A brand that sells robot vacuums and spares online needs a drive wheel module: one sprung, powered wheel that drops into the robot's wheel well. Owners fit it themselves. Worn, hair-choked or transit-damaged wheels cause many returns, so it must survive parcel delivery and need no adjustment. It runs on carpet, grit and damp mopped floors. The other hand is ordered separately.

The robot fixes these interfaces:
- a 4 mm steel pivot pin, with stops 28° apart;
- a spring pulling 25 N, hooked 47 mm from the pin and 98° round from the line to the wheel's axis;
- a two-wire 12 V motor supply that reverses, brakes by shorting and cuts off at 1.5 A;
- 5 V for sensing;
- two-way latching and four-way PH sockets, 90 mm from the pin;
- an 8 mm cable hole in a 2 mm wall;
- two 2 mm pegs, 6.5 mm apart, for a wheel-drop switch that the module's leads must include.

The maker is an injection moulder with a hand assembly line. Its moulds open in one line, without side slides, and the line does no shimming.

| Need | Target or limit |
|---|---|
| Volume | 200,000 a year |
| Factory cost | US$6.00 at most |
| Room at rest, leads aside | 125 × 80 × 55 mm (55 along the wheel's axis) |
| Mass | 180 g at most |
| Load on the wheel | 20 N (2 kg payload) |
| Wheel torque | 0.19 N·m running, 0.69 N·m peak |
| Wheel speed, unloaded | 151 rpm, and at least 0.5 m/s over the floor |
| Power, running | 6 W |
| Door sill | 20 mm, with a run-up |
| Wheel travel | 25 mm at least |
| Distance count | 1 mm steps or finer |
| Life | 600 running hours |
| Parcel drop | 0.8 m, boxed |

**Design reasoning**

**What the floor asks**

The hardest moment is the sill. A wheel of radius r, carrying 20 N, needs 20 × √(r² − (r − 20)²) N·mm to lift itself over a 20 mm edge. The suspension must balance the same 20 N, and a parcel drop loads whatever sticks out.

**1. Wheel size: between speed and sill**

- A 60 mm wheel at 151 rpm covers only 0.47 m/s.
- An 80 mm wheel asks 20 × 34.6 = 0.69 N·m at the sill, the whole peak, and fills the 80 mm room.
- I take 70 mm: 0.55 m/s, and 20 × 31.6 = 0.63 N·m.

**2. The gear case is the suspension arm**

With 28° of swing, 25 mm of travel needs an arm of at least 25 / (2 sin 14°) = 51.7 mm. I make it 57.7 mm, which gives 27.9 mm. The spring's 25 N × 46.8 mm = 1.17 N·m balances the floor's 20 N × 57.7 mm = 1.15 N·m, with the arm level and the spring square to its lever.

There are three places for the motor:
- In the hub, its 59 g would all ride with the wheel.
- Behind the gear case, the stack would be 21.5 + 22.4 + 22 = 66 mm, over the 55 mm limit.
- Beside the tyre, 24.3 mm from the pivot, it fits. It also feels like only 59 × (24.3/57.7)² = 10 g at the axle.

I choose the last. One ABS moulding then forms motor cradle, gear case, pivot ear, spring finger and tyre guard, which saves joints and cost.

**3. Four spur stages from motor to axle**

The motor is a brushed 12 V can, 32 × 22 mm: 7,500 rpm free, 5.5 mN·m running and 20 mN·m at stall. So 151 rpm needs about 50:1.

- A worm pair at perhaps 40% efficiency would give 0.020 × 50 × 0.4 = 0.4 N·m, too little for the sill.
- Three spur stages need about 3.7:1 each. A 44-tooth last wheel at module 0.7 has a tip radius of 15.9 mm, so the case and its screw bosses, which now begin 13.6 mm from the axle, would have to grow.
- Four stages, 12:32, 14:32, 14:38 and 12:36, give 49.6:1. Their centre distances add up to 57.2 mm, so they bridge the 55.4 mm from motor to axle almost in a line.

At an assumed 70% efficiency the wheel gets 0.0055 × 49.6 × 0.7 = 0.19 N·m running and 0.69 N·m at stall. The last mesh carries 0.69 / 0.0126 = 55 N. With a tooth form factor of 0.28, that is 55 / (7.2 × 0.7 × 0.28) = 39 MPa at the tooth root, against a yield of about 65 MPa for acetal.

**4. Gears that live with damp**

A brass pinion drives acetal, nylon, acetal and nylon gears in turn, so like never runs on like. Nylon swells on mopped floors, so every tooth is thinned by 0.1 module. The two acetal pinions that drive nylon wheels also have roots 0.1 module deeper.

The compound gears turn on 2 mm hardened pins pressed into the arm. Arm and cover are separate mouldings whose pin spacings won't agree exactly. The cover therefore takes the middle pin in a round socket and the outer two in slots that point at it.

**5. An axle on two plain bushes**

The tyre's middle overhangs the 5 mm bush by 11.4 mm, and the 3 mm tail bush sits 18.8 mm further back. Under the wheel load the front bush carries 20 × (18.8 + 11.4) / 18.8 = 32 N. At peak torque the gear's 58 N can add 58 × 10.9 / 18.8 = 34 N, which makes 66 N, or 2.6 MPa on 5 × 5 mm. At 0.04 m/s that is light work for oil-soaked sintered bronze. Ball bearings would spend part of the US$6.00 for nothing.

With wheel load and stall load added, the 4 mm gear seat sees about 400 N·mm / 6.3 mm³ = 64 MPa in bending and up to 690 / 12.6 = 55 MPa in torsion. Together that is √(64² + 3 × 55²) = 115 MPa, against a yield of about 205 MPa for soft stainless steel 304.

**6. Grip, and a light wheel**

The TPE tyre has two staggered rows of 18 lugs, 3.5 mm high, with hollow cells under each. A bead and 18 keys hold it on the hub. The peak puts 0.69 / 0.028 / 18 = 1.4 N on each key.

A solid ABS hub would weigh 52 g and take the module past 180 g. Cored to a 2.4 mm shell with nine spokes it is about 18 g.

**7. Hair and grit**

There are no rubbing seals. A rim on the arm reaches 3 mm into the hub, and the case joint is stepped.

**8. Counting distance and sensing a drop**

A sensor at the wheel would need some 220 counts a turn for 1 mm. A six-pole magnet on the motor pinion gives 6 × 49.6 = 298, or 0.74 mm each. A Hall board inside the case reads it, and the board's connector fills a window in the case wall, so no lead crosses the cover joint. The connector's window opens at that joint and needs no mould slide.

The leads leave the arm 9 to 13 mm from the pivot, so they shift only some 5 to 6 mm over the full swing. The lever switch hangs on its own pair, ready for the robot's pegs. The two plugs differ, so an owner can't swap them.

**How each piece is made**

- Arm: ABS, two-plate mould. Draft from both ends would open the 20.5 mm pivot bore by 0.2 mm, so it is cored small and reamed to 4.1 mm.
- Gear cover: ABS, two-plate mould.
- Hub: ABS, moulded round the finished axle.
- Tyre: TPE, mould parted between the lug rows; the bead groove is stripped off the core.
- Axle: cold-headed, knurls and clip groove rolled, journal ground.
- Plastic gears: three-plate moulds with three gates each, for even filling.
- Pinion: brass, turned and hobbed.
- Sensor board: FR4, etched and reflowed.
- Bought: motor, magnet, pins, bushes, washers, clip, screws, connectors, leads, solder, sleeves, grommet and switch.

**Order of assembly**

1. Press the gear pins and front bush into the arm.
2. Press the pinion, with its magnet, onto the motor; fix the motor with two screws from inside the case.
3. Slide in the sensor board.
4. Stretch the tyre onto the hub and pass the wheel's axle through the bush; add washer, output gear and E-clip.
5. Drop in the second gear, then the third and first; grease them.
6. Add the tail washer and the cover with its bush; drive five screws.
7. Plug in the sensor leads, solder the motor leads, and fit grommet, switch and plugs.

For service, the module comes free once the robot's pin and spring, the two plugs, the grommet and the switch are released. Inside it, the pinion and magnet pass through the motor's locating hole, so the motor comes out whole once the cover and the first gear are off, its two screws are out and its leads are unsoldered.

**Check against the brief**

- Room: met, 112 × 70 × 47 mm.
- Mass: met by estimate, 155 g.
- Wheel load: to be tested. Bushes and axle hold on paper, by the figures above; the ABS arm with its ear and spring finger needs a load test.
- Torque: 0.19 and 0.69 N·m on paper; the 70% efficiency is to be tested. The peak draws the full 1.5 A, so the buyer must confirm that the cut-off lets it pass.
- Speed: to be tested. Unloaded it is 151 rpm and 0.55 m/s by the motor's free speed, less whatever the gears' drag takes. At the full running torque, as on thick carpet, it falls to about 0.55 × (1 − 5.5/20) = 0.40 m/s, but the brief sets its speeds unloaded. If the buyer wants 0.5 m/s at this load too, that takes a stiffer motor, which would stall above the 1.5 A cut-off.
- Power: 6 W by the motor's rating; to be tested.
- Sill: to be tested. The margin is only 0.69 against 0.63 N·m, and tyre friction alone won't lift the wheel, so the run-up is essential.
- Travel: met, 27.9 mm with the arm level at mid-swing.
- Distance count: met on paper, 0.74 mm, if both edges of a latching Hall chip's pulses are counted (one edge gives 1.48 mm); the board is drawn without its Hall chip.
- Interfaces: open at the cable hole. Neither the switch, √(6.5² + 5.8²) = 8.7 mm across its corners, nor the four-way plug, 9.8 mm wide, can go end-on through a closed 8 mm hole. The buyer must say whether the hole opens at an edge; if not, the leads of both need a connector that passes. The rest is met on paper, except that the switch's 2 mm holes have no nominal play on the 2 mm pegs; that fit is to be tested. The pivot's 0.1 mm of play lets the arm rock by about 0.3° each way.
- Life: to be tested. Brushes, unsealed bushes, grit and hair are the risks. So is damp: the thinned teeth let the nylon output gear grow by about 1.5%, but soaked nylon can grow by more, so its swelling must be worked out and the gears run wet. With all plays against it, the first mesh may fall to a contact ratio of about 1.15, by estimate.
- Parcel drop: to be tested. The spring finger is braced to cradle and case. The motor's soldered tags stand 2.8 mm proud of the tyre's face, so the box must protect them.
- Volume: suits one mould per plastic piece. The gear pin seats need gauging, because the loosest grips by only 0.002 mm.
- Cost: not costed. Prices for parts, moulds and labour must show the US$6.00 before release. The one-piece arm, plain bushes, moulded gears and slide-free moulds serve it.

design.py (build123d, millimetres) builds the pieces and their assembly, and ends with product, the parts list, where each made piece names the folder of its shop programs. Its other words: bodies: what moves as one, the first standing still; joins: how the copies of a body hold; joints: a tree, each at 0 in the pose drawn; holds_by: the pair that keeps a setting, or hand, or load; flexible: thin and springy; couples: gears, screws, belts and cables; cables: drawn only; order: each copy with the way it comes from, and how far; show: about six seconds of the product at work; stands: false if it is held, hung or bolted down; hosted: borne by the machine named in part_of; part_of: the larger machine; yearly: how many are made in a year; spec: the ratings, loads, sizes and flows of such a product; drives: what moves each axis; tools: tool points with their payload; tolerances: datums, sizes and fits that matter, by piece. Part 1 of 2:

FILE: design.py
"""Drive wheel module of a robot vacuum cleaner: can motor, four spur stages and a lugged wheel on a swinging arm.

The pieces share the module's frame: the axle runs along z, x points right and y up, and z = 0 is the face
of the gear case that the motor seats on. Wheel and motor lie at +z, the gears at -z.
"""
import math
from collections import namedtuple

from build123d import *


def polar(radius, angle, centre=(0, 0)):
    return centre[0] + radius * math.cos(math.radians(angle)), centre[1] + radius * math.sin(math.radians(angle))


def bearing(start, end):
    return math.degrees(math.atan2(end[1] - start[1], end[0] - start[0]))


def slope(angle):
    return math.tan(math.radians(angle))


# Axes
AXLE = (0, 0)
MOTOR = (7, 55)
PIVOT = (-17.3, 55)
SWING = 28  # from full drop to full bump, 28 mm at the axle
DRAFT = 0.6
CASE_DRAFT = 1
LEAD_IN = 0.3
ROOT_R = 0.5  # where a moulded wall meets its floor
SEAT_PLAY = 0.04  # on the diameter, of the bores that carry the bushes and the motor's boss
CRUSH_RIBS, CRUSH_BITE = 6, 0.05  # sharp V ribs take up that play; only their tips flatten, and leave under 8 MPa in the boss

# Tyre
TYRE_R = 35
TREAD_R = 31.5  # floor between the lugs
TYRE_W = 20
TYRE_MID = 11.5
TYRE_GRIP = 0.4  # its bore is so much smaller than the hub, a side
LUGS = 18  # in each of two staggered rows
LUG_TIP, LUG_FOOT, LUG_FILLET = 5.3, 6.5, 0.5
CELL = [(29.2, 1), (29.2, 6.9), (30.3, 6.9), (30.3, 3.5), (31.8, 2.9), (31.8, 0.9)]  # L-shaped cushion cell: radius, degrees from the lug's middle
CELL_FILLET = 0.3
CELL_DEPTH = 7

# Hub
HUB_R = 28
HUB_FRONT, HUB_BACK = TYRE_MID + TYRE_W / 2, TYRE_MID - TYRE_W / 2
HUB_EDGE = 0.5
HUB_WALL = 2.4
HUB_BOSS_D, HUB_BOSS_END = 10, 5
HUB_RIBS, HUB_RIB_T, HUB_RIB_END = 9, 1.2, 7
BEAD_W, BEAD_H = 2.4, 0.8  # ring that keeps the tyre from walking off
KEY_W = 1.4  # ribs that drive the tyre, as many as the lugs in one row

# Arm: wheel side
FLOOR = 2
FRONT_H = 18.5  # guard, ear and the cradle's lower part
CRADLE_R, CRADLE_BORE_R = 17.9, 16.1  # at the floor
CRADLE_LOW_H, CRADLE_LOW = 16, (-35, 201)  # the cradle is lower where the leads cross it
GUARD_R, GUARD_T = 37.4, 1.7
GUARD_END, GUARD_CUT = 116.3, -48  # where its tip lies, and the way that its edge runs back to the shield
GUARD_FLARE = 74  # from here its other end runs straight out
GUSSET_T = 1.4
EAR_MID = (FRONT_H - FLOOR) / 2
EAR_R, PIVOT_BORE = 4.45, 4.1  # reamed straight from end to end: runs on the host's 4 mm pin
EAR_WEB = [(-17.8, 59.4), (-8, 60.7), (-8, 46.5), (-11.8, 50.9), (-17.3, 50.55)]
EAR_POCKET_W, EAR_POCKET_Y = 5.7, 55.4
CREVICE_R = 0.6
FINGER_ANGLE = 38
FINGER = [(15, 0.5), (29, 0.5), (30, 4.7), (15, 4.7)]  # takes the host's spring: along and across, from the motor's axis
FINGER_H = 6
FINGER_ROOT_R = 1.5
FINGER_BRACE = [(13, -7.5), (19, -7.5), (25, -FLOOR), (22, FINGER_H), (18, 11), (13, 11)]  # spreads its root over cradle and gear case: along, z
FINGER_MID, FINGER_CORE_W = 2.6, 1.4
FINGER_CORES = [(14.6, 22, -FLOOR), (18, 22, 3)]  # slots from behind: from, to, top
SPRING_NOTCH = (26.5, 1.8, 1.2)  # along, width, depth
PEG = [(12, 7.4), (22, 7.4), (22, 10.2), (12, 10.2)]  # the black lead turns round it
PEG_H = 4
GUIDE = [(-6, 66.2), (-14, 66), (-15.3, 64), (-15.1, 60.8), (-13.5, 60.9), (-13.5, 62.3), (-6, 62.3)]  # hook over the motor leads
GUIDE_RIB, GUIDE_RIB_SIZE = (-9.4, 65), (5.6, 1.2, 3)
FENCE_R, FENCE_T, FENCE, FENCE_END = 16.3, 1.6, (80, 112), -7.5  # keeps the motor leads behind the cradle
CLIP_ANGLE, CLIP_R, CLIP_W, CLIP_T = 135, 21.3, 3.6, 2  # holds the switch leads
CLIP_TOP, CLIP_END = 1.6, -5
FORK_AT, FORK_GAP, FORK_POST, FORK_END = (-10, 64.2), 1.5, (2.6, 1.05), -7.6  # the six thin leads wedge in it, so the arm's swing doesn't bend them at their plug
SHIELD_R = 27.5  # closes the back of the hub
DUST_RIM_R, DUST_RIM_T, DUST_RIM_H = 24.6, 1.4, 4.5  # reaches into the hub
NECK_D, NECK_H, NECK_RIBS, NECK_RIB_H = 13, 4, 6, 2.8  # round the wheel bush

# Gear case
CASE_AXLE_R, CASE_MOTOR_R = 20.5, 14.5
CASE_WALL = 2.3
JOINT, CASE_BACK = -8, -20  # where the cover seats, and its outer face
RIM_T, RIM_H, LIP_PLAY = 1.1, 1.5, 0.15  # stepped joint
COVER_T, COVER_EDGE, COVER_INSET = 2, 2, 0.1
SCREW_INSET = 3.6
COVER_SCREWS = [polar(CASE_MOTOR_R - SCREW_INSET, 5, MOTOR), (-6.7, 44.7), (17.4, 27.5), *(polar(CASE_AXLE_R - SCREW_INSET, a) for a in (203, 323))]
COVER_SCREW_D, COVER_SCREW_L, COVER_SCREW_HEAD = 2.2, 8, (4.2, 1.8)
SCREW_BOSS_D, PILOT_D, PILOT_END, SCREW_CLEAR_D = 5, 1.65, -1.2, 2.5
WELL_D, WELL_WALL, WELL_FLOOR = 4.6, 1, 1.8
PIN_D, PIN_L, PIN_FOOT, PIN_END_PLAY = 2, 18, -0.8, 0.4  # ISO 8734
PIN_SEAT_D, PIN_SOCKET_D, PIN_BOSS_D = 1.97, 2.03, 4.6  # a light press in the arm, and a close fit in the cover's blind socket
PIN_SEAT_BAND = (-0.035, 0.03)  # the widest seat still grips its pin
PIN_FLOAT = 0.4  # the outer pins' sockets are slots, so much longer than wide, that point at the middle pin; their flanks bear the tooth loads
DOWELS = [(17.6, 36), polar(CASE_AXLE_R - SCREW_INSET, 263)]  # pegs that locate the cover: the first in a hole, the second in a slot, both between crush ribs
DOWEL_D, DOWEL_L, DOWEL_PLAY, DOWEL_FLOAT = 2, 3, 0.2, 0.4
DOWEL_BOSS_D, DOWEL_CORE_D = 4.6, 2.4
GEARS_FROM, GEARS_TO, END_PLAY = -4, -17, 0.2  # between the pin bosses
CAP_D, CAP_END = 10, -22.4  # round the tail bush

# Gear train, 49.6 : 1
Gear = namedtuple("Gear", "module teeth shift relief", defaults=[0])
ROOT_RELIEF = 0.1  # of the module: the pinions that drive nylon wheels have deeper roots, for the wheels' tips to swell into
MOTOR_PINION, WHEEL_1 = Gear(0.5, 12, 0.3), Gear(0.5, 32, -0.3)
PINION_1, WHEEL_2 = Gear(0.6, 14, 0.3, ROOT_RELIEF), Gear(0.6, 32, -0.3)
PINION_2, WHEEL_3 = Gear(0.6, 14, 0.3), Gear(0.6, 38, -0.3)
PINION_3, OUTPUT_WHEEL = Gear(0.7, 12, 0.3, ROOT_RELIEF), Gear(0.7, 36, -0.3)
STAGES = [(MOTOR_PINION, WHEEL_1), (PINION_1, WHEEL_2), (PINION_2, WHEEL_3), (PINION_3, OUTPUT_WHEEL)]
RATIO = math.prod(wheel.teeth / pinion.teeth for pinion, wheel in STAGES)
CENTRES = [pinion.module * (pinion.teeth + wheel.teeth) / 2 for pinion, wheel in STAGES]
PRESSURE_ANGLE = 20
THINNING = 0.1  # of the module, off each tooth: leaves the nylon gears room to swell
WHEEL_1_W, WHEEL_W, OUTPUT_W = 4, 4.7, 7.2
GEAR_L = GEARS_FROM - GEARS_TO - 2 * END_PLAY
GEAR_1_L = WHEEL_W + 0.6 + WHEEL_1_W  # its wheel just clears the second gear's, so the first mesh lies close to the motor's bearing
GEAR_1_END = GEARS_FROM - END_PLAY - GEAR_1_L
GEAR_BORE, GEAR_HUB_D, GEAR_WEB, GEAR_RIM = 2.08, 5.4, 1.8, 1.5
OUTPUT_WEB, OUTPUT_RIM = 2, 1.9
GATES, GATE_RING, GATE_PAD_D = 3, 3.2, 1.8  # each gear fills evenly from a ring of gates, whose scars lie off its thrust face
GEAR_1_ANGLE = -75  # seen from the motor
ARM_ANGLE = bearing(AXLE, MOTOR)
GEAR_1 = polar(CENTRES[0], GEAR_1_ANGLE, MOTOR)
GEAR_3 = polar(CENTRES[3], ARM_ANGLE)
SPAN = math.dist(GEAR_1, GEAR_3)
GEAR_2 = polar(CENTRES[2], bearing(GEAR_3, GEAR_1) + math.degrees(math.acos((SPAN**2 + CENTRES[2] ** 2 - CENTRES[1] ** 2) / (2 * SPAN * CENTRES[2]))), GEAR_3)
GEAR_PINS = [GEAR_1, GEAR_2, GEAR_3]
PINION_END, PINION_W = -14.5, 5.8
PINION_HUB_D, PINION_HUB_L = 4, 5.7  # carries the encoder magnet and stiffens the motor's shaft
PINION_L = PINION_W + PINION_HUB_L
PINION_BORE, PINION_FLOOR = 2, 1.5  # blind: it is pressed on until the shaft's end meets the floor

# Axle and its bearings
WHEEL_BUSH, TAIL_BUSH = (5, 9, 5), (3, 6, 4)  # ISO 2795: bore, outside, length
WHEEL_WASHER, TAIL_WASHER = (5, 10, 0.5), (3, 6, 0.5)  # DIN 988
JOURNAL_PLAY = 0.04
WHEEL_BUSH_Z, TAIL_BUSH_Z = -2.4, -20.7
AXLE_D, TAIL_D = WHEEL_BUSH[0] - JOURNAL_PLAY, TAIL_BUSH[0] - JOURNAL_PLAY
TIP_D, TIP_END = 2, HUB_FRONT + 0.2  # locates the axle in the hub's mould
AXLE_HEAD, HUB_KNURL = 19, (11, 17)
JOURNAL_END = HUB_KNURL[0] - 2  # the journal is ground only this far, so the hub's knurl keeps its crests
AXLE_SHOULDER, AXLE_END = -16, -20.3
GEAR_SEAT_D, GEAR_SEAT_PRESS, GEAR_SEAT_EDGE = 4, 0.06, 0.2  # the output gear is pressed on, up to the journal's shoulder
GEAR_KNURL = (-13.5, -4.5)  # straight knurl, pitch 0.5, which cuts its own splines in the gear; its crests rise to 4.2
CLIP_GROOVE_D, CLIP_GROOVE_W, CLIP_GROOVE_Z = 3.2, 0.65, -14.65  # for DIN 6799 3.2
E_CLIP_D, E_CLIP_T = 7, 0.6
OUTPUT_HUB_D, OUTPUT_HUB, OUTPUT_FACE = 8.4, (-13.9, -3.15), GEARS_FROM - END_PLAY
OUTPUT_GATE_RING, OUTPUT_GATE_Z = 7, OUTPUT_HUB[1] - 0.5  # its gate pads stand outside the washer, and a scar's height below the thrust face

# Motor
MOTOR_D, MOTOR_L, END_CAP_T = 32, 22, 2
CAN_T, MOTOR_BOSS_D, MOTOR_BOSS_H = 0.8, 8, 1.8  # pinion and magnet pass through the boss's hole in the floor
SHAFT_D, SHAFT_END = 2, PINION_END + PINION_FLOOR
SHAFT_KNURL_D, SHAFT_KNURL = 2.02, (-12.6, -7)  # straight knurl in the pinion
MOTOR_SCREW_D, MOTOR_SCREW_L, MOTOR_SCREW_HEAD, MOTOR_SCREW_PITCH = 2.5, 5, (5, 2.1), 17
MOTOR_WASHER = (2.7, 6, 0.5)  # DIN 137: keeps the screw tight as the floor creeps
STACK, FIELD_T, AIR_GAP, COMMUTATOR_D = (5, 10), 3, 0.4, 4.4
MOTOR_BUSH_D, MOTOR_BUSH_L = 3.4, 2.4
REAR_BOSS_D, REAR_BOSS_H = 10, 1.5
TAG_ANGLES, TAG_FROM, TAG_TO, TAG_W, TAG_T = (-14, 166), 12.2, 18, 3.4, 0.4
TAG_SLOT = (1, 3.8)  # where a tag comes out of the end cap
SOLDER_R, SOLDER_SIZE = 16.8, (4, 2.9, 1.9)
CRIMP_ANGLES, CRIMP_R, CRIMP_D = (41, 111, 221, 291), 14.9, 2.7
VENT = (6.5, 120, 38, 1.8)  # radius, first angle, sweep, width
KIDNEY = (11.3, 60, 29, 3.6)
PANEL_AT, PANEL_SIZE = (-9.5, -1.8), (8, 6.4)  # shallow field in the end cap
DIMPLES, DIMPLE_D = [(7.2, 7.6), (-9.4, 2.2)], 1.1

# Encoder
MAGNET_D, MAGNET_BORE, MAGNET_L = 7.5, PINION_HUB_D + 0.05, 4  # glued on the pinion's hub
MAGNET_Z = PINION_END + PINION_W  # against the ends of the teeth
SENSOR_ANGLE, BOARD_R = 130, MAGNET_D / 2 + 2.4  # where the board's inner face stands, seen from the motor
BOARD_W, BOARD_H, BOARD_T, BOARD_CORNER = 17, 15.6, 1, 1
BOARD_Z = -FLOOR - BOARD_H / 2
SLOT_PLAY, SLOT_GRIP, SLOT_CHEEK = 0.15, 1.2, 1.2
ARM_SLOT, COVER_SLOT = (JOINT + 0.5, -FLOOR), (-14, -FLOOR - BOARD_H - 0.1)  # mouth and floor of the slots that hold its four corners
LEADS = ["supply", "pulse", "ground", "drop", "switch", "switch return"]  # ways 1 to 6 of its header
HEADER_PITCH, HEADER_W, HEADER_T, HEADER_H = 1.25, 9.25, 3.2, 4.2  # Molex PicoBlade 53047, on the board's outer face
HEADER_WALL, HEADER_FLOOR, HEADER_KEY = 0.45, 1.1, 0.6
HEADER_PIN_D, HEADER_TAIL, HEADER_ROW, PAD_HOLE = 0.32, 2.3, 0.45, 0.5  # the row of pins lies so far off its middle
SENSOR_PLUG_L, SENSOR_CONTACT, CONTACT_FROM = 4.1, (2.6, 0.9, 1.3), HEADER_FLOOR + 0.4  # Molex PicoBlade 51021
SENSOR_PLUG_GRIP = 0.03  # its friction lock: the nose is so much wider than the header's mouth
WAYS = {name: (2.5 - k) * HEADER_PITCH for k, name in enumerate(LEADS)}  # anticlockwise about the motor is +
PORT_R = BOARD_R + BOARD_T + HEADER_H  # a flat on the case, flush with the header's mouth: the loom plugs in from outside
PORT_CORNER, WINDOW_PLAY = 4, 0.2
HEADER_Z = JOINT - RIM_H - WINDOW_PLAY - HEADER_T / 2
WINDOW_W, WINDOW_END = HEADER_W + 2 * WINDOW_PLAY, HEADER_Z - HEADER_T / 2 - WINDOW_PLAY
PADS = {name: (-across, HEADER_Z + HEADER_ROW - BOARD_Z) for name, across in WAYS.items()}  # on the board
MOTOR_SCREWS = [polar(MOTOR_SCREW_PITCH / 2, SENSOR_ANGLE + side, MOTOR) for side in (-90, 90)]

# Harness
POWER_WIRE, SIGNAL_WIRE = 1.4, 0.8  # 24 and 28 AWG
GROMMET_D, GROMMET_WAIST, GROMMET_BORE, GROMMET_FLANGE, GROMMET_GROOVE = 12, 8, 4.6, 2, 2  # for an 8 mm hole in a 2 mm wall
PLUG_PITCH = 2
POWER_PLUG_L, POWER_PLUG_H = 7.2, 3.2
SIGNAL_PLUG_L, SIGNAL_PLUG_H = 6.85, 4.5  # JST PHR-4
SWITCH_L, SWITCH_H, SWITCH_T, SWITCH_FOOT = 12.8, 6.5, 5.8, 1.5
SWITCH_HOLE_D, SWITCH_HOLE_PITCH, SWITCH_PIN_PITCH, SWITCH_PIN_L, SWITCH_PIN_D = 2, 6.5, 5.08, 3.8, 0.9
SWITCH_SKIRT, SWITCH_SKIN, SWITCH_TONGUE = 4.1, 0.4, 3.6
LEVER_HINGE, LEVER_L, LEVER_W, LEVER_LIFT, LEVER_TRAVEL = (-5.7, 5.3), 13.6, 3.2, 20, 18
PLUNGER_X, PLUNGER_D = -2.8, 1.4
SLEEVE_D, SLEEVE_R, SLEEVE_BEND = 1.6, 8, 48

ON_FLOOR = (Align.CENTER, Align.CENTER, Align.MIN)
HANGING = (Align.CENTER, Align.CENTER, Align.MAX)
OUTWARD = (Align.MIN, Align.CENTER, Align.CENTER)


def level(z):
    return Plane.XY.offset(z)


def about_motor(angle, z=0):
    """A plane on the motor's axis, its x turned to that angle."""
    return Plane((*MOTOR, z), x_dir=(*polar(1, angle), 0), z_dir=(0, 0, 1))


def drafted(sketch, start, end, angle=DRAFT, end_r=0):
    """The sketch, drawn from level start up or down to level end; it narrows by the draft, and its far edge may be rounded."""
    root = Plane((0, 0, start), z_dir=(0, 0, end - start))
    prisms = []
    for region in sketch.faces():
        with BuildPart() as prism:
            extrude(level(start) * region, abs(end - start), dir=root.z_dir)
            draft(prism.faces().filter_by(lambda face: abs(face.normal_at().Z) < 0.5), root, angle)
            if end_r:
                fillet(prism.faces().sort_by(Axis(root.origin, root.z_dir))[-1].edges(), end_r)
        prisms.append(prism.solid())
    return Part(prisms)


def sector(centre, inner, outer, first, last):
    with BuildSketch() as band:
        with BuildLine():
            CenterArc(centre, outer, first, last - first)
            CenterArc(centre, inner, first, last - first)
            for angle in (first, last):
                Line(polar(inner, angle, centre), polar(outer, angle, centre))
        make_face()
    return band.sketch


def case_outline(inset=0):
    """The gear case's plan: a round end at the axle and one at the motor, joined by tangents, with a flat for the sensor's header."""
    side = 90 - math.degrees(math.asin((CASE_AXLE_R - CASE_MOTOR_R) / math.dist(AXLE, MOTOR)))
    with BuildSketch() as plan:
        with BuildLine():
            top = CenterArc(MOTOR, CASE_MOTOR_R - inset, ARM_ANGLE - side, 2 * side)
            bottom = CenterArc(AXLE, CASE_AXLE_R - inset, ARM_ANGLE + side, 360 - 2 * side)
            Line(top @ 1, bottom @ 0)
            Line(bottom @ 1, top @ 0)
        make_face()
        with Locations(Location(polar(PORT_R - inset, SENSOR_ANGLE, MOTOR), SENSOR_ANGLE)):
            Rectangle(CASE_MOTOR_R, 2 * CASE_MOTOR_R, align=(Align.MIN, Align.CENTER), mode=Mode.SUBTRACT)
        fillet(plan.vertices().sort_by_distance((*polar(PORT_R, SENSOR_ANGLE, MOTOR), 0))[:2], PORT_CORNER - inset)
    return plan.sketch


def gear_room(boss_d):
    """The room inside the case, less the bosses of screws and pegs, each of which blends into the wall."""
    with BuildSketch() as room:
        add(case_outline(CASE_WALL))
        wall = room.wire()
        with Locations(*COVER_SCREWS):
            Circle(boss_d / 2, mode=Mode.SUBTRACT)
        with Locations(*DOWELS):
            Circle(DOWEL_BOSS_D / 2, mode=Mode.SUBTRACT)
        on_wall = lambda corner: wall.distance_to(corner) < 1e-3
        by_boss = lambda corner: any(math.dist((corner.X, corner.Y), spot) < boss_d / 2 + 0.01 for spot in COVER_SCREWS + DOWELS)
        fillet(room.vertices().filter_by(on_wall).filter_by(by_boss), 2 * ROOT_R)
    return room.sketch


def gear_radii(gear):
    pitch = gear.module * gear.teeth / 2
    return pitch - gear.module * (1.25 + gear.relief - gear.shift), pitch, pitch + gear.module * (1 + gear.shift)


def gear_outline(gear):
    """Involute teeth with round roots; the first tooth points along x."""
    root, pitch, tip = gear_radii(gear)
    pressure = math.radians(PRESSURE_ANGLE)
    base = pitch * math.cos(pressure)
    foot = max(base, root + 0.2 * gear.module)
    involute = lambda angle: math.tan(angle) - angle
    at_pitch = (math.pi / 2 + 2 * gear.shift * math.tan(pressure) - THINNING) / gear.teeth
    flank = [(r, math.degrees(at_pitch + involute(pressure) - involute(math.acos(base / r)))) for r in (foot + (tip - foot) * f for f in (0, 0.2, 0.45, 0.72, 1))]
    step = 360 / gear.teeth
    with BuildSketch() as teeth:
        with BuildLine():
            for middle in (k * step for k in range(gear.teeth)):
                rising = Spline([polar(r, middle - half) for r, half in flank])
                falling = Spline([polar(r, middle + half) for r, half in reversed(flank)])
                ThreePointArc(rising @ 1, polar(tip, middle), falling @ 0)
                ThreePointArc(falling @ 1, polar(root, middle + step / 2), polar(foot, middle + step - flank[0][1]))
        make_face()
    return teeth.sketch


def bore_with_lead_in(diameter, mouth, end, tapered=False, open_end=False):
    """The room of a bore along z, chamfered at its mouth, and at its other end too if that is open. A tapered one opens toward the mouth by the draft."""
    r, way = diameter / 2, math.copysign(1, end - mouth)
    flare = abs(end - mouth) * slope(DRAFT) if tapered else 0
    far = [(r, end - way * LEAD_IN), (r + LEAD_IN, end)] if open_end else [(r, end)]
    with BuildPart() as room:
        with BuildSketch(Plane.XZ):
            with BuildLine():
                Polyline((0, mouth), (r + flare + LEAD_IN, mouth), (r + flare, mouth + way * LEAD_IN), *far, (0, end), close=True)
            make_face()
        revolve(axis=Axis.Z)
    return room.part


def slot_with_lead_in(width, length, angle, mouth, end):
    """The room of a slot along z, its length turned to that angle, chamfered at its mouth."""
    way = math.copysign(1, end - mouth)
    with BuildPart() as room:
        for grow, depth, taper in ((0, abs(end - mouth), 0), (2 * LEAD_IN, LEAD_IN, 45)):
            with BuildSketch(level(mouth)):
                SlotOverall(length + grow, width + grow, rotation=angle)
            extrude(amount=way * depth, taper=taper)
    return room.part


def crush_rib(mouth, end):
    """A V rib along z that bites into a face at x = 0 from a wall on its +x side, and rises out of that wall on a ramp."""
    way, deep = math.copysign(1, end - mouth), 0.4
    with BuildPart() as rib:
        for z, tip in ((mouth + way * LEAD_IN, deep / 2), (mouth + 3 * way * LEAD_IN, -CRUSH_BITE), (end, -CRUSH_BITE)):
            with BuildSketch(level(z)):
                Polygon((tip, 0), (tip + deep, -deep), (tip + deep, deep), align=None)
        loft(ruled=True)
    return rib.part


def ribbed_seat(diameter, mouth, end, play=SEAT_PLAY, tapered=False):
    """The room for a bush, boss or peg of that diameter: the bore carries it, and crush ribs centre and hold it."""
    with BuildPart() as room:
        add(bore_with_lead_in(diameter + play, mouth, end, tapered))
        with PolarLocations(diameter / 2, CRUSH_RIBS, ARM_ANGLE + 30):
            add(crush_rib(mouth, end), mode=Mode.SUBTRACT)
    return room.part


def board_holders(root, mouth, end):
    """Two slotted blocks that stand on level root and take the sensor board's edges, between crush ribs."""
    middle = Location(polar(BOARD_R + BOARD_T / 2, SENSOR_ANGLE, MOTOR), SENSOR_ANGLE)
    width, length = BOARD_T + 2 * SLOT_PLAY, BOARD_W + 2 * SLOT_PLAY
    with BuildSketch() as blocks:
        with Locations(middle):
            with Locations((-width / 2 - SLOT_CHEEK, 0)):
                Rectangle(CASE_MOTOR_R, length + 2 * SLOT_CHEEK, align=(Align.MIN, Align.CENTER))
            Rectangle(3 * CASE_MOTOR_R, BOARD_W - 2 * SLOT_GRIP, mode=Mode.SUBTRACT)
        add(case_outline(CASE_WALL / 2), mode=Mode.INTERSECT)
    with BuildSketch() as slot:
        with Locations(middle):
            Rectangle(width, length)
    with BuildSketch() as funnel:
        with Locations(middle):
            Rectangle(width + 2 * LEAD_IN, length + 2 * LEAD_IN)
    with BuildPart() as holders:
        add(drafted(blocks.sketch, root, mouth))
        add(drafted(slot.sketch, mouth, end), mode=Mode.SUBTRACT)
        add(drafted(funnel.sketch, mouth, mouth + math.copysign(2 * LEAD_IN, end - mouth), 30), mode=Mode.SUBTRACT)
        with Locations(middle):
            with GridLocations(0, BOARD_W - SLOT_GRIP, 1, 2):
                with PolarLocations(BOARD_T / 2, 2):
                    add(crush_rib(mouth, end))
    return holders.part


def corners_near(sketch, *spots):
    return [sketch.vertices().sort_by_distance((*spot, 0))[0] for spot in spots]


def spring_finger():
    """The finger with its braces, blended into the cradle's wall; its tip has a notch for the spring's hook."""
    frame = about_motor(FINGER_ANGLE)
    side = Plane(frame.origin, x_dir=frame.x_dir, z_dir=-frame.y_dir)
    along, width, depth = SPRING_NOTCH
    with BuildSketch(frame) as plan:
        Polygon(*FINGER, align=None)
        fillet(plan.vertices().sort_by(Axis.X)[-2:], 0.4)
        Circle(CRADLE_R - 0.1)
        fillet(plan.vertices().filter_by(lambda corner: corner.Y > 0.1 and corner.X < CRADLE_R), FINGER_ROOT_R)
        Polygon((0, 0), polar(4 * CRADLE_R, -4), polar(4 * CRADLE_R, 22), align=None, mode=Mode.INTERSECT)
        Circle(CASE_MOTOR_R - CASE_WALL / 2, mode=Mode.SUBTRACT)
    with BuildPart() as finger:
        for _, end in (FINGER_BRACE[0], FINGER_BRACE[-1]):
            add(drafted(plan.sketch, -FLOOR, end))
        with BuildSketch(side):
            Polygon(*FINGER_BRACE, align=None)
            with Locations((CRADLE_R, -FLOOR)):
                Rectangle(CRADLE_R, FINGER_H + FLOOR, align=(Align.MIN, Align.MIN))
            with Locations((along, -FLOOR)):
                SlotOverall(2 * depth, width, rotation=90, mode=Mode.SUBTRACT)
        extrude(amount=CRADLE_R, both=True, mode=Mode.INTERSECT)
    return finger.part


def make_arm():
    guard_out = GUARD_R + GUARD_T
    with BuildSketch() as gusset:  # ties the cradle to the guard's flared end
        with BuildLine():
            arc = CenterArc(AXLE, GUARD_R, GUARD_FLARE, ARM_ANGLE - GUARD_FLARE)
            flare = PolarLine(arc @ 0, CASE_AXLE_R, GUARD_FLARE - 90)
            Polyline(flare @ 1, ((flare @ 1).X, MOTOR[1]), MOTOR, arc @ 1)
        make_face()
        add(case_outline(), mode=Mode.INTERSECT)
    with BuildSketch() as apron:  # the floor under the guard
        add(sector(AXLE, CASE_AXLE_R - 1, guard_out, ARM_ANGLE - 5, GUARD_END + 5))
        with Locations(Location(polar(guard_out, GUARD_END), GUARD_CUT)):
            Rectangle(GUARD_R, GUARD_R, align=(Align.CENTER, Align.MAX), mode=Mode.SUBTRACT)
        fillet(corners_near(apron, polar(guard_out, GUARD_END)), 0.4)
    with BuildSketch() as front:
        add(apron.sketch)
        Circle(GUARD_R, mode=Mode.SUBTRACT)
        add(gusset.sketch)
        with Locations(MOTOR):
            Circle(CRADLE_R)
        with Locations(PIVOT):
            Circle(EAR_R)
        Polygon(*reversed(EAR_WEB), align=None)
        fillet(corners_near(front, polar(guard_out, ARM_ANGLE + 9)), CREVICE_R)
        fillet(corners_near(front, EAR_WEB[3]), 2)
    with BuildSketch() as cradle_bore:
        with Locations(MOTOR):
            Circle(CRADLE_BORE_R + FRONT_H * slope(DRAFT))
    with BuildSketch() as gusset_pocket:
        with Locations(Location(polar(GUARD_R + GUSSET_T, GUARD_FLARE), GUARD_FLARE - 90)):
            with Locations((-4, 0)):
                Rectangle(CASE_AXLE_R, CRADLE_R, align=(Align.MIN, Align.MIN))
        add(case_outline(GUSSET_T), mode=Mode.INTERSECT)
        with Locations(MOTOR):
            Circle(CRADLE_R - 0.3, mode=Mode.SUBTRACT)
        tip, *heel = gusset_pocket.vertices().sort_by(Axis.X)
        fillet(tip, 1)
        fillet(heel, CREVICE_R)
    with BuildSketch() as ear_pocket:
        with Locations(((PIVOT[0] + MOTOR[0]) / 2, EAR_POCKET_Y)):
            Rectangle(MOTOR[0] - PIVOT[0], EAR_POCKET_W)
        with Locations(PIVOT):
            Circle(EAR_R - 0.5, mode=Mode.SUBTRACT)
        with Locations(MOTOR):
            Circle(CRADLE_R - 0.3, mode=Mode.SUBTRACT)
        fillet(ear_pocket.vertices(), 0.4)
    with BuildSketch(about_motor(FINGER_ANGLE)) as peg:
        Polygon(*PEG, align=None)
        fillet(peg.vertices().sort_by(Axis.X)[-2:], 0.8)

    with BuildPart() as arm:
        # Floor
        with BuildSketch(mode=Mode.PRIVATE) as floor:
            add([case_outline(), apron.sketch])
            Circle(SHIELD_R)
        add(drafted(floor.sketch, -FLOOR, 0))
        with BuildSketch(mode=Mode.PRIVATE) as guide:
            Polygon(*GUIDE, align=None)
        add(drafted(guide.sketch, -FLOOR, 0))

        # Cradle, guard, ear, spring finger and lead peg
        for plan, top in ((front, FRONT_H), (peg, PEG_H)):
            add(drafted(plan.sketch, -FLOOR, top))
        add(spring_finger())
        add(drafted(cradle_bore.sketch, FRONT_H, 0, end_r=ROOT_R), mode=Mode.SUBTRACT)
        for pocket in (gusset_pocket, ear_pocket):
            add(drafted(pocket.sketch, FRONT_H, 0), mode=Mode.SUBTRACT)
        with BuildSketch(level(CRADLE_LOW_H)):
            add(sector(MOTOR, MOTOR_D / 2, CRADLE_R, *CRADLE_LOW))
        extrude(amount=FRONT_H - CRADLE_LOW_H, mode=Mode.SUBTRACT)
        for start, end, top in FINGER_CORES:
            with BuildSketch(about_motor(FINGER_ANGLE), mode=Mode.PRIVATE) as core:
                with Locations(((start + end) / 2, FINGER_MID)):
                    SlotOverall(end - start, FINGER_CORE_W)
            add(drafted(core.sketch, FINGER_BRACE[0][1], top), mode=Mode.SUBTRACT)
        with Locations(PIVOT):
            add(bore_with_lead_in(PIVOT_BORE, FRONT_H, -FLOOR, open_end=True), mode=Mode.SUBTRACT)

        # Dust rim and the ribbed neck of the wheel bush
        lean, inside = DUST_RIM_H * slope(CASE_DRAFT), DUST_RIM_R - DUST_RIM_T
        with BuildSketch(Plane.XZ) as section:
            with BuildLine():
                Polyline(
                    (0, -FLOOR / 2), (DUST_RIM_R + 1, -FLOOR / 2), (DUST_RIM_R + 1, 0), (DUST_RIM_R, 0), (DUST_RIM_R - lean, DUST_RIM_H),
                    (inside + lean, DUST_RIM_H), (inside, 0), (NECK_D / 2, 0), (NECK_D / 2 - lean, NECK_H), (0, NECK_H), close=True)
            make_face()
            fillet(corners_near(section, (DUST_RIM_R, 0), (inside, 0), (NECK_D / 2, 0)), ROOT_R)
        revolve(axis=Axis.Z)
        with BuildSketch():
            with PolarLocations((DUST_RIM_R + NECK_D / 2 - DUST_RIM_T) / 2, NECK_RIBS, ARM_ANGLE + 30):
                Rectangle(DUST_RIM_R - NECK_D / 2, HUB_RIB_T)
        extrude(amount=NECK_RIB_H, taper=CASE_DRAFT)

        # Gear case with its screw bosses and the rim that takes the cover's lip
        add(drafted(case_outline(), -FLOOR, JOINT - RIM_H, CASE_DRAFT))
        extrude(level(JOINT) * case_outline(RIM_T), -RIM_H, mode=Mode.SUBTRACT)
        add(drafted(gear_room(SCREW_BOSS_D), JOINT, -FLOOR, CASE_DRAFT, ROOT_R), mode=Mode.SUBTRACT)
        with Locations(*COVER_SCREWS):
            add(bore_with_lead_in(PILOT_D, JOINT, PILOT_END, tapered=True), mode=Mode.SUBTRACT)

        # Hole and slot for the cover's pegs, cored on below them
        hole, seat_end = DOWEL_D + DOWEL_PLAY, JOINT + DOWEL_L
        with Locations(DOWELS[0]):
            add(ribbed_seat(DOWEL_D, JOINT, seat_end, DOWEL_PLAY), mode=Mode.SUBTRACT)
        for grow, depth, taper in ((0, DOWEL_L, 0), (2 * LEAD_IN, LEAD_IN, 45)):
            with BuildSketch(level(JOINT)):
                with Locations(DOWELS[1]):
                    SlotOverall(hole + DOWEL_FLOAT + grow, hole + grow, rotation=bearing(*DOWELS))
            extrude(amount=depth, taper=taper, mode=Mode.SUBTRACT)
        with Locations(DOWELS[1]):
            with PolarLocations(DOWEL_D / 2, 2, bearing(*DOWELS) + 90):
                add(crush_rib(JOINT, seat_end))
        with Locations(*[(*spot, seat_end) for spot in DOWELS]):
            Cone(DOWEL_D / 2 - 2 * CRUSH_BITE, PILOT_D / 2, -FLOOR - seat_end, align=ON_FLOOR, mode=Mode.SUBTRACT)

        # Fence behind the cradle, rib on the guide, the clip for the switch leads and the fork for all thin leads
        add(drafted(sector(MOTOR, FENCE_R, FENCE_R + FENCE_T, *FENCE), -FLOOR, FENCE_END))
        with BuildSketch():
            with Locations(GUIDE_RIB):
                Rectangle(*GUIDE_RIB_SIZE[:2])
        extrude(amount=GUIDE_RIB_SIZE[2], taper=DRAFT)
        for length, end in ((CLIP_R - CRADLE_R + 1, CLIP_TOP), (CLIP_T, CLIP_END)):
            with BuildSketch(about_motor(CLIP_ANGLE), mode=Mode.PRIVATE) as clip:
                with Locations((CLIP_R, 0)):
                    Rectangle(length, CLIP_W, align=(Align.MAX, Align.CENTER))
            add(drafted(clip.sketch, -FLOOR, end))
        with BuildSketch(mode=Mode.PRIVATE) as fork:
            with Locations(FORK_AT):
                with GridLocations(0, FORK_GAP + FORK_POST[1], 1, 2):
                    SlotOverall(*FORK_POST)
        add(drafted(fork.sketch, -FLOOR, FORK_END))

        # Seats of the gear pins, the wheel bush and the motor
        with Locations(*[(*spot, GEARS_FROM) for spot in GEAR_PINS]):
            Cone(PIN_BOSS_D / 2, PIN_BOSS_D / 2 + 0.1, -FLOOR - GEARS_FROM, align=ON_FLOOR)
        with Locations(*GEAR_PINS):
            add(bore_with_lead_in(PIN_SEAT_D, GEARS_FROM, PIN_FOOT), mode=Mode.SUBTRACT)
        add(ribbed_seat(WHEEL_BUSH[1], -FLOOR, WHEEL_BUSH_Z + WHEEL_BUSH[2], tapered=True), mode=Mode.SUBTRACT)
        Cylinder(WHEEL_BUSH[0] / 2 + 0.5, NECK_H, align=ON_FLOOR, mode=Mode.SUBTRACT)
        with Locations(MOTOR):
            add(ribbed_seat(MOTOR_BOSS_D, 0, -FLOOR), mode=Mode.SUBTRACT)
        with Locations(*MOTOR_SCREWS):
            Cylinder(MOTOR_SCREW_D / 2 + 0.15, FLOOR, align=HANGING, mode=Mode.SUBTRACT)

        # Slots for the sensor board's edges
        add(board_holders(-FLOOR, *ARM_SLOT))
    return arm.part


def make_cover():
    ceiling, edge = CASE_BACK + COVER_T, JOINT - RIM_H - LIP_PLAY
    with BuildPart() as cover:
        # Shell and lip
        add(drafted(case_outline(COVER_INSET), edge, CASE_BACK, CASE_DRAFT))
        fillet(cover.faces().sort_by(Axis.Z)[0].edges(), COVER_EDGE)
        extrude(level(edge) * case_outline(RIM_T + LIP_PLAY), JOINT - edge)
        add(drafted(gear_room(WELL_D + 2 * WELL_WALL), JOINT, ceiling, CASE_DRAFT, ROOT_R), mode=Mode.SUBTRACT)

        # Screw wells
        with BuildSketch(level(CASE_BACK)):
            with Locations(*COVER_SCREWS):
                Circle(WELL_D / 2 + 0.1)
        extrude(amount=JOINT - WELL_FLOOR - CASE_BACK, taper=CASE_DRAFT, mode=Mode.SUBTRACT)
        with Locations(*[(*spot, JOINT) for spot in COVER_SCREWS]):
            Cylinder(SCREW_CLEAR_D / 2, WELL_FLOOR, align=HANGING, mode=Mode.SUBTRACT)

        # Locating pegs, their bosses cored from outside
        with Locations(*[(*spot, JOINT) for spot in DOWELS]):
            Cylinder(DOWEL_D / 2, DOWEL_L, align=ON_FLOOR)
        chamfer(cover.edges().group_by(Axis.Z)[-1], LEAD_IN)
        with BuildSketch(level(CASE_BACK)):
            with Locations(*DOWELS):
                Circle(DOWEL_CORE_D / 2 + 0.1)
        extrude(amount=JOINT - WELL_FLOOR - CASE_BACK, taper=DRAFT, mode=Mode.SUBTRACT)

        # Sockets of the gear pins, a hole between two slots, and the closed cap of the tail bush
        socket_end = PIN_FOOT - PIN_L - PIN_END_PLAY
        for pin, face in zip(GEAR_PINS, (GEAR_1_END - END_PLAY, GEARS_TO, GEARS_TO)):
            with BuildSketch(level(ceiling)):
                with Locations(pin):
                    Circle(PIN_BOSS_D / 2)
            extrude(amount=face - ceiling, taper=CASE_DRAFT)
            with Locations(pin):
                if pin == GEAR_2:
                    add(bore_with_lead_in(PIN_SOCKET_D, face, socket_end), mode=Mode.SUBTRACT)
                else:
                    add(slot_with_lead_in(PIN_SOCKET_D, PIN_SOCKET_D + PIN_FLOAT, bearing(pin, GEAR_2), face, socket_end), mode=Mode.SUBTRACT)
        with BuildSketch(level(ceiling)):
            Circle(CAP_D / 2 - 0.5)
        extrude(amount=GEARS_TO - ceiling, taper=CASE_DRAFT)
        with Locations((0, 0, CAP_END)):
            Cone(CAP_D / 2 - 0.2, CAP_D / 2, CASE_BACK - CAP_END, align=ON_FLOOR)
        fillet(cover.faces().sort_by(Axis.Z)[0].edges(), 1)
        add(ribbed_seat(TAIL_BUSH[1], GEARS_TO, TAIL_BUSH_Z), mode=Mode.SUBTRACT)
        with Locations((0, 0, TAIL_BUSH_Z)):
            Cylinder(TAIL_BUSH[0] / 2 + 0.5, 0.3, align=HANGING, mode=Mode.SUBTRACT)

        # Slots for the sensor board's far corners, and the window that its header fills
        add(board_holders(ceiling, *COVER_SLOT))
        with BuildSketch(about_motor(SENSOR_ANGLE), mode=Mode.PRIVATE) as window:
            with Locations((PORT_R - 1, 0)):
                Rectangle(2 * CASE_WALL, WINDOW_W)
        add(drafted(window.sketch, JOINT, WINDOW_END), mode=Mode.SUBTRACT)
    return cover.part


def make_hub():
    lean = slope(DRAFT)
    mouth, neck = HUB_R - HUB_WALL + ROOT_R, HUB_BOSS_D / 2 - ROOT_R
    with BuildPart() as hub:
        with BuildSketch(Plane.XZ) as section:
            with BuildLine():
                Polyline(
                    (TIP_D / 2, HUB_FRONT), (HUB_R - lean * TYRE_W / 2, HUB_FRONT),
                    (HUB_R, TYRE_MID + BEAD_W / 2), (HUB_R + BEAD_H, TYRE_MID + BEAD_W / 2 - BEAD_H / 2),
                    (HUB_R + BEAD_H, TYRE_MID - BEAD_W / 2), (HUB_R, TYRE_MID - BEAD_W / 2),
                    (HUB_R - lean * TYRE_W / 2, HUB_BACK), (mouth + lean * TYRE_W / 2, HUB_BACK), (mouth, HUB_RIB_END),
                    (neck, HUB_RIB_END), (neck - lean * TYRE_W / 2, HUB_BOSS_END),
                    (AXLE_D / 2, HUB_BOSS_END), (AXLE_D / 2, AXLE_HEAD), (TIP_D / 2, AXLE_HEAD), close=True)
            make_face()
            fillet(corners_near(section, (HUB_R, HUB_FRONT), (HUB_R, HUB_BACK)), HUB_EDGE)
            fillet(corners_near(section, (mouth, HUB_RIB_END), (neck, HUB_RIB_END)), 0.3)
        revolve(axis=Axis.Z)
        # Pockets that leave the spokes
        with BuildSketch(mode=Mode.PRIVATE) as pockets:
            Circle(HUB_R - HUB_WALL)
            Circle(HUB_BOSS_D / 2, mode=Mode.SUBTRACT)
            with PolarLocations(HUB_R / 2, HUB_RIBS):
                Rectangle(HUB_R, HUB_RIB_T, mode=Mode.SUBTRACT)
            fillet(pockets.vertices(), 2 * ROOT_R)
        add(drafted(pockets.sketch, HUB_RIB_END, HUB_FRONT - HUB_WALL, end_r=ROOT_R), mode=Mode.SUBTRACT)
        # Keys, from the bead to the back edge
        with BuildSketch(mode=Mode.PRIVATE) as keys:
            with PolarLocations(HUB_R - 0.05, LUGS):
                Rectangle(2 * BEAD_H, KEY_W)
        add(drafted(keys.sketch, TYRE_MID - BEAD_W / 2, HUB_BACK + HUB_EDGE))
    return hub.part


def make_tyre():
    bore, lean = HUB_R - TYRE_GRIP, slope(DRAFT) * TYRE_W / 2
    with BuildSketch() as row:
        with PolarLocations(0, LUGS):
            Polygon((TREAD_R - 0.5, -LUG_FOOT / 2), (TYRE_R + 0.1, -LUG_TIP / 2), (TYRE_R + 0.1, LUG_TIP / 2), (TREAD_R - 0.5, LUG_FOOT / 2), align=None)
        Circle(TREAD_R)
        Circle(TYRE_R, mode=Mode.INTERSECT)
        fillet(row.vertices().filter_by(lambda v: abs(v.Y) > 0.01), LUG_FILLET)
    with BuildSketch() as cell:
        Polygon(*[polar(*corner) for corner in reversed(CELL)], align=None)
        fillet(corners_near(cell, polar(*CELL[3])), 0.8)
        fillet(corners_near(cell, *(polar(*corner) for corner in CELL[:3] + CELL[4:])), CELL_FILLET)
    with BuildPart() as cells:  # a pair under one lug
        add(drafted(cell.sketch, HUB_FRONT, HUB_FRONT - CELL_DEPTH))
        mirror(about=Plane.XZ)
    with BuildPart() as front_row:
        add(drafted(row.sketch, TYRE_MID, HUB_FRONT))
        with PolarLocations(0, LUGS):
            add(cells.part, mode=Mode.SUBTRACT)
    with BuildPart() as tyre:
        add(front_row.part)
        add(front_row.part.mirror(level(TYRE_MID)), rotation=(0, 0, 180 / LUGS))
        # Bore, with the groove for the hub's bead and the slots for its keys
        with BuildSketch(Plane.XZ):
            with BuildLine():
                Polyline(
                    (0, HUB_FRONT), (bore + lean + LEAD_IN, HUB_FRONT), (bore + lean, HUB_FRONT - LEAD_IN),
                    (bore, TYRE_MID + BEAD_W / 2 + 0.1), (bore + BEAD_H, TYRE_MID + BEAD_W / 2 - BEAD_H / 2),
                    (bore + BEAD_H, TYRE_MID - BEAD_W / 2), (bore, TYRE_MID - BEAD_W / 2),
                    (bore + lean, HUB_BACK + LEAD_IN), (bore + lean + LEAD_IN, HUB_BACK), (0, HUB_BACK), close=True)
            make_face()
        revolve(axis=Axis.Z, mode=Mode.SUBTRACT)
        with BuildSketch(level(HUB_BACK)):
            with PolarLocations(bore - 0.05, LUGS):
                Rectangle(2 * (BEAD_H + lean), KEY_W + 2 * lean)
        extrude(amount=TYRE_W / 2 - BEAD_W / 2, taper=DRAFT, mode=Mode.SUBTRACT)
    return tyre.part


def make_axle():
    seat, tail, groove = GEAR_SEAT_D / 2, TAIL_D / 2, CLIP_GROOVE_D / 2
    with BuildPart() as axle:
        with BuildSketch(Plane.XZ) as section:
            with BuildLine():
                Polyline(
                    (0, AXLE_END), (tail, AXLE_END), (tail, AXLE_SHOULDER), (seat, AXLE_SHOULDER),
                    (seat, CLIP_GROOVE_Z), (groove, CLIP_GROOVE_Z), (groove, CLIP_GROOVE_Z + CLIP_GROOVE_W), (seat, CLIP_GROOVE_Z + CLIP_GROOVE_W),
                    (seat, OUTPUT_HUB[1]), (AXLE_D / 2, OUTPUT_HUB[1]), (AXLE_D / 2, AXLE_HEAD),
                    (TIP_D / 2, AXLE_HEAD), (TIP_D / 2, TIP_END), (0, TIP_END), close=True)
            make_face()
            chamfer(corners_near(section, (tail, AXLE_END)), LEAD_IN)
            chamfer(corners_near(section, (seat, AXLE_SHOULDER)), GEAR_SEAT_EDGE)
            chamfer(corners_near(section, (TIP_D / 2, TIP_END)), TIP_END - HUB_FRONT)
        revolve(axis=Axis.Z)
    return axle.part


def compound_gear(wheel, pinion, width, length):
    """The wheel stands on z = 0, cored from below, and carries its pinion on top."""
    with BuildPart() as gear:
        extrude(gear_outline(wheel), width)
        extrude(level(width) * gear_outline(pinion), length - width)
        with BuildSketch(Plane.XZ) as recess:
            hub, rim, top = GEAR_HUB_D / 2, gear_radii(wheel)[0] - GEAR_RIM, width - GEAR_WEB
            Polygon((hub, 0), (rim, 0), (rim - top * slope(3), top), (hub + top * slope(3), top), align=None)
            fillet(recess.vertices().group_by(Axis.Y)[-1], 0.5)
        revolve(axis=Axis.Z, mode=Mode.SUBTRACT)
        with PolarLocations(GATE_RING, GATES):
            Cone(GATE_PAD_D / 2, GATE_PAD_D / 2 + top * slope(3), top, align=ON_FLOOR)
        add(bore_with_lead_in(GEAR_BORE, 0, length, open_end=True), mode=Mode.SUBTRACT)
    return gear.part


def make_gear_1():
    return compound_gear(WHEEL_1, PINION_1, WHEEL_1_W, GEAR_1_L)


def make_gear_2():
    return compound_gear(WHEEL_2, PINION_2, WHEEL_W, GEAR_L)


def make_gear_3():
    return compound_gear(WHEEL_3, PINION_3, WHEEL_W, GEAR_L)


def make_output_gear():
    back = OUTPUT_FACE - OUTPUT_W
    with BuildPart() as gear:
        extrude(level(back) * gear_outline(OUTPUT_WHEEL), OUTPUT_W)
        with Locations((0, 0, OUTPUT_HUB[0])):
            Cylinder(OUTPUT_HUB_D / 2, OUTPUT_HUB[1] - OUTPUT_HUB[0], align=ON_FLOOR)
        hub, rim, depth = OUTPUT_HUB_D / 2, gear_radii(OUTPUT_WHEEL)[0] - OUTPUT_RIM, (OUTPUT_W - OUTPUT_WEB) / 2
        for face, way in ((OUTPUT_FACE, -1), (back, 1)):  # cored from both sides, the web in the middle
            with BuildSketch(Plane.XZ) as recess:
                with BuildLine():
                    Polyline((hub, face), (rim, face), (rim - depth * slope(3), face + way * depth), (hub + depth * slope(3), face + way * depth), close=True)
                make_face()
                fillet(corners_near(recess, (hub, face + way * depth), (rim, face + way * depth)), 0.5)
            revolve(axis=Axis.Z, mode=Mode.SUBTRACT)
        with BuildSketch(level(OUTPUT_HUB[0])):
            Circle((GEAR_SEAT_D - GEAR_SEAT_PRESS) / 2)
        extrude(amount=OUTPUT_HUB[1] - OUTPUT_HUB[0], mode=Mode.SUBTRACT)
        chamfer(gear.faces().sort_by(Axis.Z)[-1].inner_wires()[0].edges(), GEAR_SEAT_EDGE)
        web = OUTPUT_FACE - depth
        with BuildSketch(level(OUTPUT_GATE_Z)):  # gate pads
            with PolarLocations(OUTPUT_GATE_RING, GATES):
                Circle(GATE_PAD_D / 2)
        extrude(amount=web - OUTPUT_GATE_Z, taper=-3)
    return gear.part


def make_pinion():
    with BuildPart() as pinion:
        extrude(gear_outline(MOTOR_PINION), PINION_W)
        Cylinder(PINION_HUB_D / 2, PINION_L, align=ON_FLOOR)
        chamfer(pinion.edges().sort_by(Axis.Z)[-1], LEAD_IN)
        add(bore_with_lead_in(PINION_BORE, PINION_L, PINION_FLOOR), mode=Mode.SUBTRACT)
    return pinion.part


def make_sensor_board():
    with BuildPart() as board:
        with BuildSketch() as outline:
            Rectangle(BOARD_W, BOARD_H)
            chamfer(outline.vertices(), BOARD_CORNER)
            with Locations(*PADS.values()):
                Circle(PAD_HOLE / 2, mode=Mode.SUBTRACT)
        extrude(amount=BOARD_T)
    return board.part


# Bought parts
def make_motor_can():
    top = MOTOR_L - END_CAP_T
    with BuildPart() as can:
        Cylinder(MOTOR_D / 2, top, align=ON_FLOOR)
        fillet(can.edges().sort_by(Axis.Z)[0], 1)
        with Locations((0, 0, CAN_T)):
            Cylinder(MOTOR_D / 2 - CAN_T, top, align=ON_FLOOR, mode=Mode.SUBTRACT)
        Cylinder(MOTOR_BOSS_D / 2, MOTOR_BOSS_H, align=HANGING)
        Cylinder(MOTOR_BUSH_D / 2, 2 * MOTOR_BOSS_H, mode=Mode.SUBTRACT)
        with PolarLocations(MOTOR_SCREW_PITCH / 2, 2, SENSOR_ANGLE + 90):  # drawn and tapped collars
            Cylinder(MOTOR_SCREW_D / 2 + CAN_T, MOTOR_SCREW_D, align=ON_FLOOR)
            Cylinder(MOTOR_SCREW_D / 2, MOTOR_SCREW_D, align=ON_FLOOR, mode=Mode.SUBTRACT)
        with Locations(*[Location((*polar(MOTOR_D / 2 - 1.1, angle), top), angle) for angle in CRIMP_ANGLES]):  # ears crimped onto the end cap
            Box(1.8, 1.3, 1.2, align=ON_FLOOR)
    return can.part


def make_motor_field_magnet():
    with BuildPart() as magnet:
        with BuildSketch(level(STACK[0] - 1)):
            Circle(MOTOR_D / 2 - CAN_T)
            Circle(MOTOR_D / 2 - CAN_T - FIELD_T, mode=Mode.SUBTRACT)
        extrude(amount=STACK[1] + 2)
    return magnet.part

def make_motor_end_cap():
    with BuildPart() as cap:
        with Locations((0, 0, MOTOR_L)):
            Cylinder(MOTOR_D / 2, END_CAP_T, align=HANGING)
            Cylinder(REAR_BOSS_D / 2, REAR_BOSS_H, align=ON_FLOOR)
        fillet(cap.edges().filter_by(GeomType.CIRCLE).filter_by(lambda e: e.center().Z > MOTOR_L - 0.1), 0.4)
        Cylinder(MOTOR_BUSH_D / 2, 2 * MOTOR_L, align=ON_FLOOR, mode=Mode.SUBTRACT)
        for (radius, first, sweep, width), depth in ((VENT, END_CAP_T), (KIDNEY, 0.5)):
            with BuildSketch(level(MOTOR_L)):
                for turn in (0, 180):
                    SlotArc(Edge.make_circle(radius, start_angle=first + turn, end_angle=first + turn + sweep), width)
            extrude(amount=-depth, mode=Mode.SUBTRACT)
        with BuildSketch(level(MOTOR_L)):
            with Locations(PANEL_AT):
                RectangleRounded(*PANEL_SIZE, 1)
            Circle(REAR_BOSS_D / 2 + 0.8, mode=Mode.SUBTRACT)
            with Locations(*DIMPLES):
                Circle(DIMPLE_D / 2)
        extrude(amount=-0.15, mode=Mode.SUBTRACT)
        with Locations(*[(*polar(CRIMP_R, angle), MOTOR_L) for angle in CRIMP_ANGLES]):
            Cylinder(CRIMP_D / 2, END_CAP_T, align=HANGING, mode=Mode.SUBTRACT)
        with Locations(*[Location((*polar(TAG_FROM + TAG_T - TAG_SLOT[0] / 2, angle), MOTOR_L), angle) for angle in TAG_ANGLES]):
            Box(*TAG_SLOT, END_CAP_T, align=HANGING, mode=Mode.SUBTRACT)
    return cap.part


def make_motor_bush():
    return ring((SHAFT_D + 0.04, MOTOR_BUSH_D, MOTOR_BUSH_L), 0.2)


def make_motor_tag():
    with BuildPart() as tag:
        with Locations((TAG_FROM, 0, MOTOR_L)):
            Box(TAG_TO - TAG_FROM, TAG_W, TAG_T, align=(Align.MIN, Align.CENTER, Align.MIN))
            Box(TAG_T, TAG_W, END_CAP_T, align=(Align.MIN, Align.CENTER, Align.MAX))
        chamfer(tag.edges().filter_by(Axis.Z).group_by(Axis.X)[-1], 0.8)
    return tag.part


def make_motor_shaft():
    with BuildPart() as shaft:
        with Locations((0, 0, SHAFT_END)):
            Cylinder(SHAFT_D / 2, MOTOR_L + REAR_BOSS_H - SHAFT_END, align=ON_FLOOR)
        chamfer(shaft.edges().filter_by(GeomType.CIRCLE), 0.2)
        with Locations((0, 0, SHAFT_KNURL[0])):
            Cylinder(SHAFT_KNURL_D / 2, SHAFT_KNURL[1] - SHAFT_KNURL[0], align=ON_FLOOR)
    return shaft.part


def make_motor_armature():
    foot, length = STACK
    with BuildPart() as armature:
        with BuildSketch(level(foot)):  # three wound poles
            Circle(MOTOR_D / 2 - CAN_T - FIELD_T - AIR_GAP)
            with PolarLocations(MOTOR_D / 2 - FIELD_T - 3, 3):
                Rectangle(8, 1.6, mode=Mode.SUBTRACT)
        extrude(amount=length)
        with Locations((0, 0, CAN_T + 0.1)):  # commutator and thrust collars
            Cylinder(COMMUTATOR_D / 2, MOTOR_L - END_CAP_T - CAN_T - 0.2, align=ON_FLOOR)
        Cylinder(SHAFT_D / 2, MOTOR_L, align=ON_FLOOR, mode=Mode.SUBTRACT)
    return armature.part


def make_solder_bead():
    length, width, height = SOLDER_SIZE
    with BuildPart() as bead:
        with BuildSketch():
            RectangleRounded(length, width, 1.2)
        extrude(amount=height)
        fillet(bead.edges().group_by(Axis.Z)[-1], 1.1)
    return bead.part


def ring(size, edge=0):
    bore, outside, length = size
    with BuildPart() as part:
        with BuildSketch():
            Circle(outside / 2)
            Circle(bore / 2, mode=Mode.SUBTRACT)
        extrude(amount=length)
        if edge:
            chamfer(part.edges().filter_by(GeomType.CIRCLE), edge)
    return part.part


def make_encoder_magnet():
    return ring((MAGNET_BORE, MAGNET_D, MAGNET_L), 0.2)


def make_wheel_bush():
    return ring(WHEEL_BUSH, 0.3)


def make_tail_bush():
    return ring(TAIL_BUSH, 0.2)


def make_wheel_washer():
    return ring((WHEEL_WASHER[0] + 0.05, *WHEEL_WASHER[1:]))


def make_tail_washer():
    return ring((TAIL_WASHER[0] + 0.05, *TAIL_WASHER[1:]))


def make_e_clip():
    with BuildPart() as clip:
        with BuildSketch():
            Circle(E_CLIP_D / 2)
            Circle(CLIP_GROOVE_D / 2, mode=Mode.SUBTRACT)
            Polygon((0, -1.35), (1, -1.35), (E_CLIP_D / 2, -2), (E_CLIP_D / 2, 2), (1, 1.35), (0, 1.35), align=None, mode=Mode.SUBTRACT)
            for first in (95, 205):
                add(sector((0, 0), 1, 2.4, first, first + 60), mode=Mode.SUBTRACT)
        extrude(amount=E_CLIP_T)
    return clip.part


def make_gear_pin():
    with BuildPart() as pin:
        Cylinder(PIN_D / 2, PIN_L, align=ON_FLOOR)
        chamfer(pin.edges().filter_by(GeomType.CIRCLE), 0.15)
    return pin.part


def pan_screw(d, length, head, point):
    across, high = head
    with BuildPart() as screw:
        Cylinder(across / 2, high, align=ON_FLOOR)
        fillet(screw.edges().sort_by(Axis.Z)[-1], 0.55 * high)
        with Locations((0, 0, high)):
            for turn in (0, 90):
                Box(0.55 * across, 0.5, 0.6 * high, rotation=(0, 0, turn), align=HANGING, mode=Mode.SUBTRACT)
        Cylinder(d / 2, length - point, align=HANGING)
        with Locations((0, 0, -length)):
            Cone(max(d / 2 - point, 0.2), d / 2, point, align=ON_FLOOR)
    return screw.part


def make_motor_screw():
    return pan_screw(MOTOR_SCREW_D, MOTOR_SCREW_L, MOTOR_SCREW_HEAD, 0.3)


def make_motor_washer():
    return ring(MOTOR_WASHER)


def make_cover_screw():
    return pan_screw(COVER_SCREW_D, COVER_SCREW_L, COVER_SCREW_HEAD, 0.8 * COVER_SCREW_D)


def make_grommet():
    with BuildPart() as grommet:
        with Locations(*[(0, 0, side * (GROMMET_GROOVE + GROMMET_FLANGE) / 2) for side in (-1, 1)]):
            Cylinder(GROMMET_D / 2, GROMMET_FLANGE)
        fillet(grommet.edges().filter_by(GeomType.CIRCLE), 0.4)
        Cylinder(GROMMET_WAIST / 2, GROMMET_GROOVE)
        Cylinder(GROMMET_BORE / 2, GROMMET_GROOVE + 2 * GROMMET_FLANGE, mode=Mode.SUBTRACT)
    return grommet.part


def ways(count):
    return [(k - (count - 1) / 2) * PLUG_PITCH for k in range(count)]


def plug_rooms(count, length):
    """Contact rooms and pin holes of a plug whose wires enter at x = 0 and whose ways lie along z."""
    with BuildPart() as rooms:
        with Locations(*[(0, 0, z) for z in ways(count)]):
            Box(length - 0.8, 1.9, 1.5, align=(Align.MAX, Align.CENTER, Align.CENTER))
            Box(length, 0.8, 0.8, align=(Align.MAX, Align.CENTER, Align.CENTER))
    return rooms.part


def plug_contacts(count, length):
    with BuildPart() as contacts:
        with Locations(*[(-1, 0, z) for z in ways(count)]):
            Box(length - 1.8, 1.9, 1.5, align=(Align.MAX, Align.CENTER, Align.CENTER))
    return contacts.part


def make_power_plug():
    top = POWER_PLUG_H / 2
    with BuildPart() as plug:
        Box(POWER_PLUG_L, POWER_PLUG_H, 3 * PLUG_PITCH, align=(Align.MAX, Align.CENTER, Align.CENTER))
        chamfer(plug.edges().filter_by(Axis.Z), 0.25)
        with BuildSketch():  # key at the nose, and the latch with its thumb pad
            Polygon((-7.1, top - 0.6), (-6.3, top - 0.6), (-6.8, top + 1.3), (-8, top + 1.3), align=None)
            Polygon((-1.6, top), (-0.4, top), (-1, top + 2), (-1.5, top + 2), (-2.2, top + 1.3), (-5.6, top + 1.1), (-5.6, top + 0.3), (-1.6, top + 0.3), align=None)
        extrude(amount=PLUG_PITCH, both=True)
        add(plug_rooms(2, POWER_PLUG_L), mode=Mode.SUBTRACT)
    return plug.part


def make_power_contacts():
    return plug_contacts(2, POWER_PLUG_L)


def make_signal_plug():
    width = 5 * PLUG_PITCH - 0.2
    with BuildPart() as plug:
        Box(SIGNAL_PLUG_L, SIGNAL_PLUG_H - 1.2, width - 1, align=(Align.MAX, Align.CENTER, Align.CENTER))
        chamfer(plug.edges().group_by(Axis.X)[0], 0.3)
        Box(1.2, SIGNAL_PLUG_H, width, align=(Align.MAX, Align.CENTER, Align.CENTER))  # grip flange
        with Locations(*[(0, 0, side * (width / 2 - 1.4)) for side in (-1, 1)]):  # keying ribs
            Box(SIGNAL_PLUG_L - 0.6, SIGNAL_PLUG_H - 0.5, 0.8, align=(Align.MAX, Align.CENTER, Align.CENTER))
        add(plug_rooms(4, SIGNAL_PLUG_L), mode=Mode.SUBTRACT)
    return plug.part


def make_signal_contacts():
    return plug_contacts(4, SIGNAL_PLUG_L)
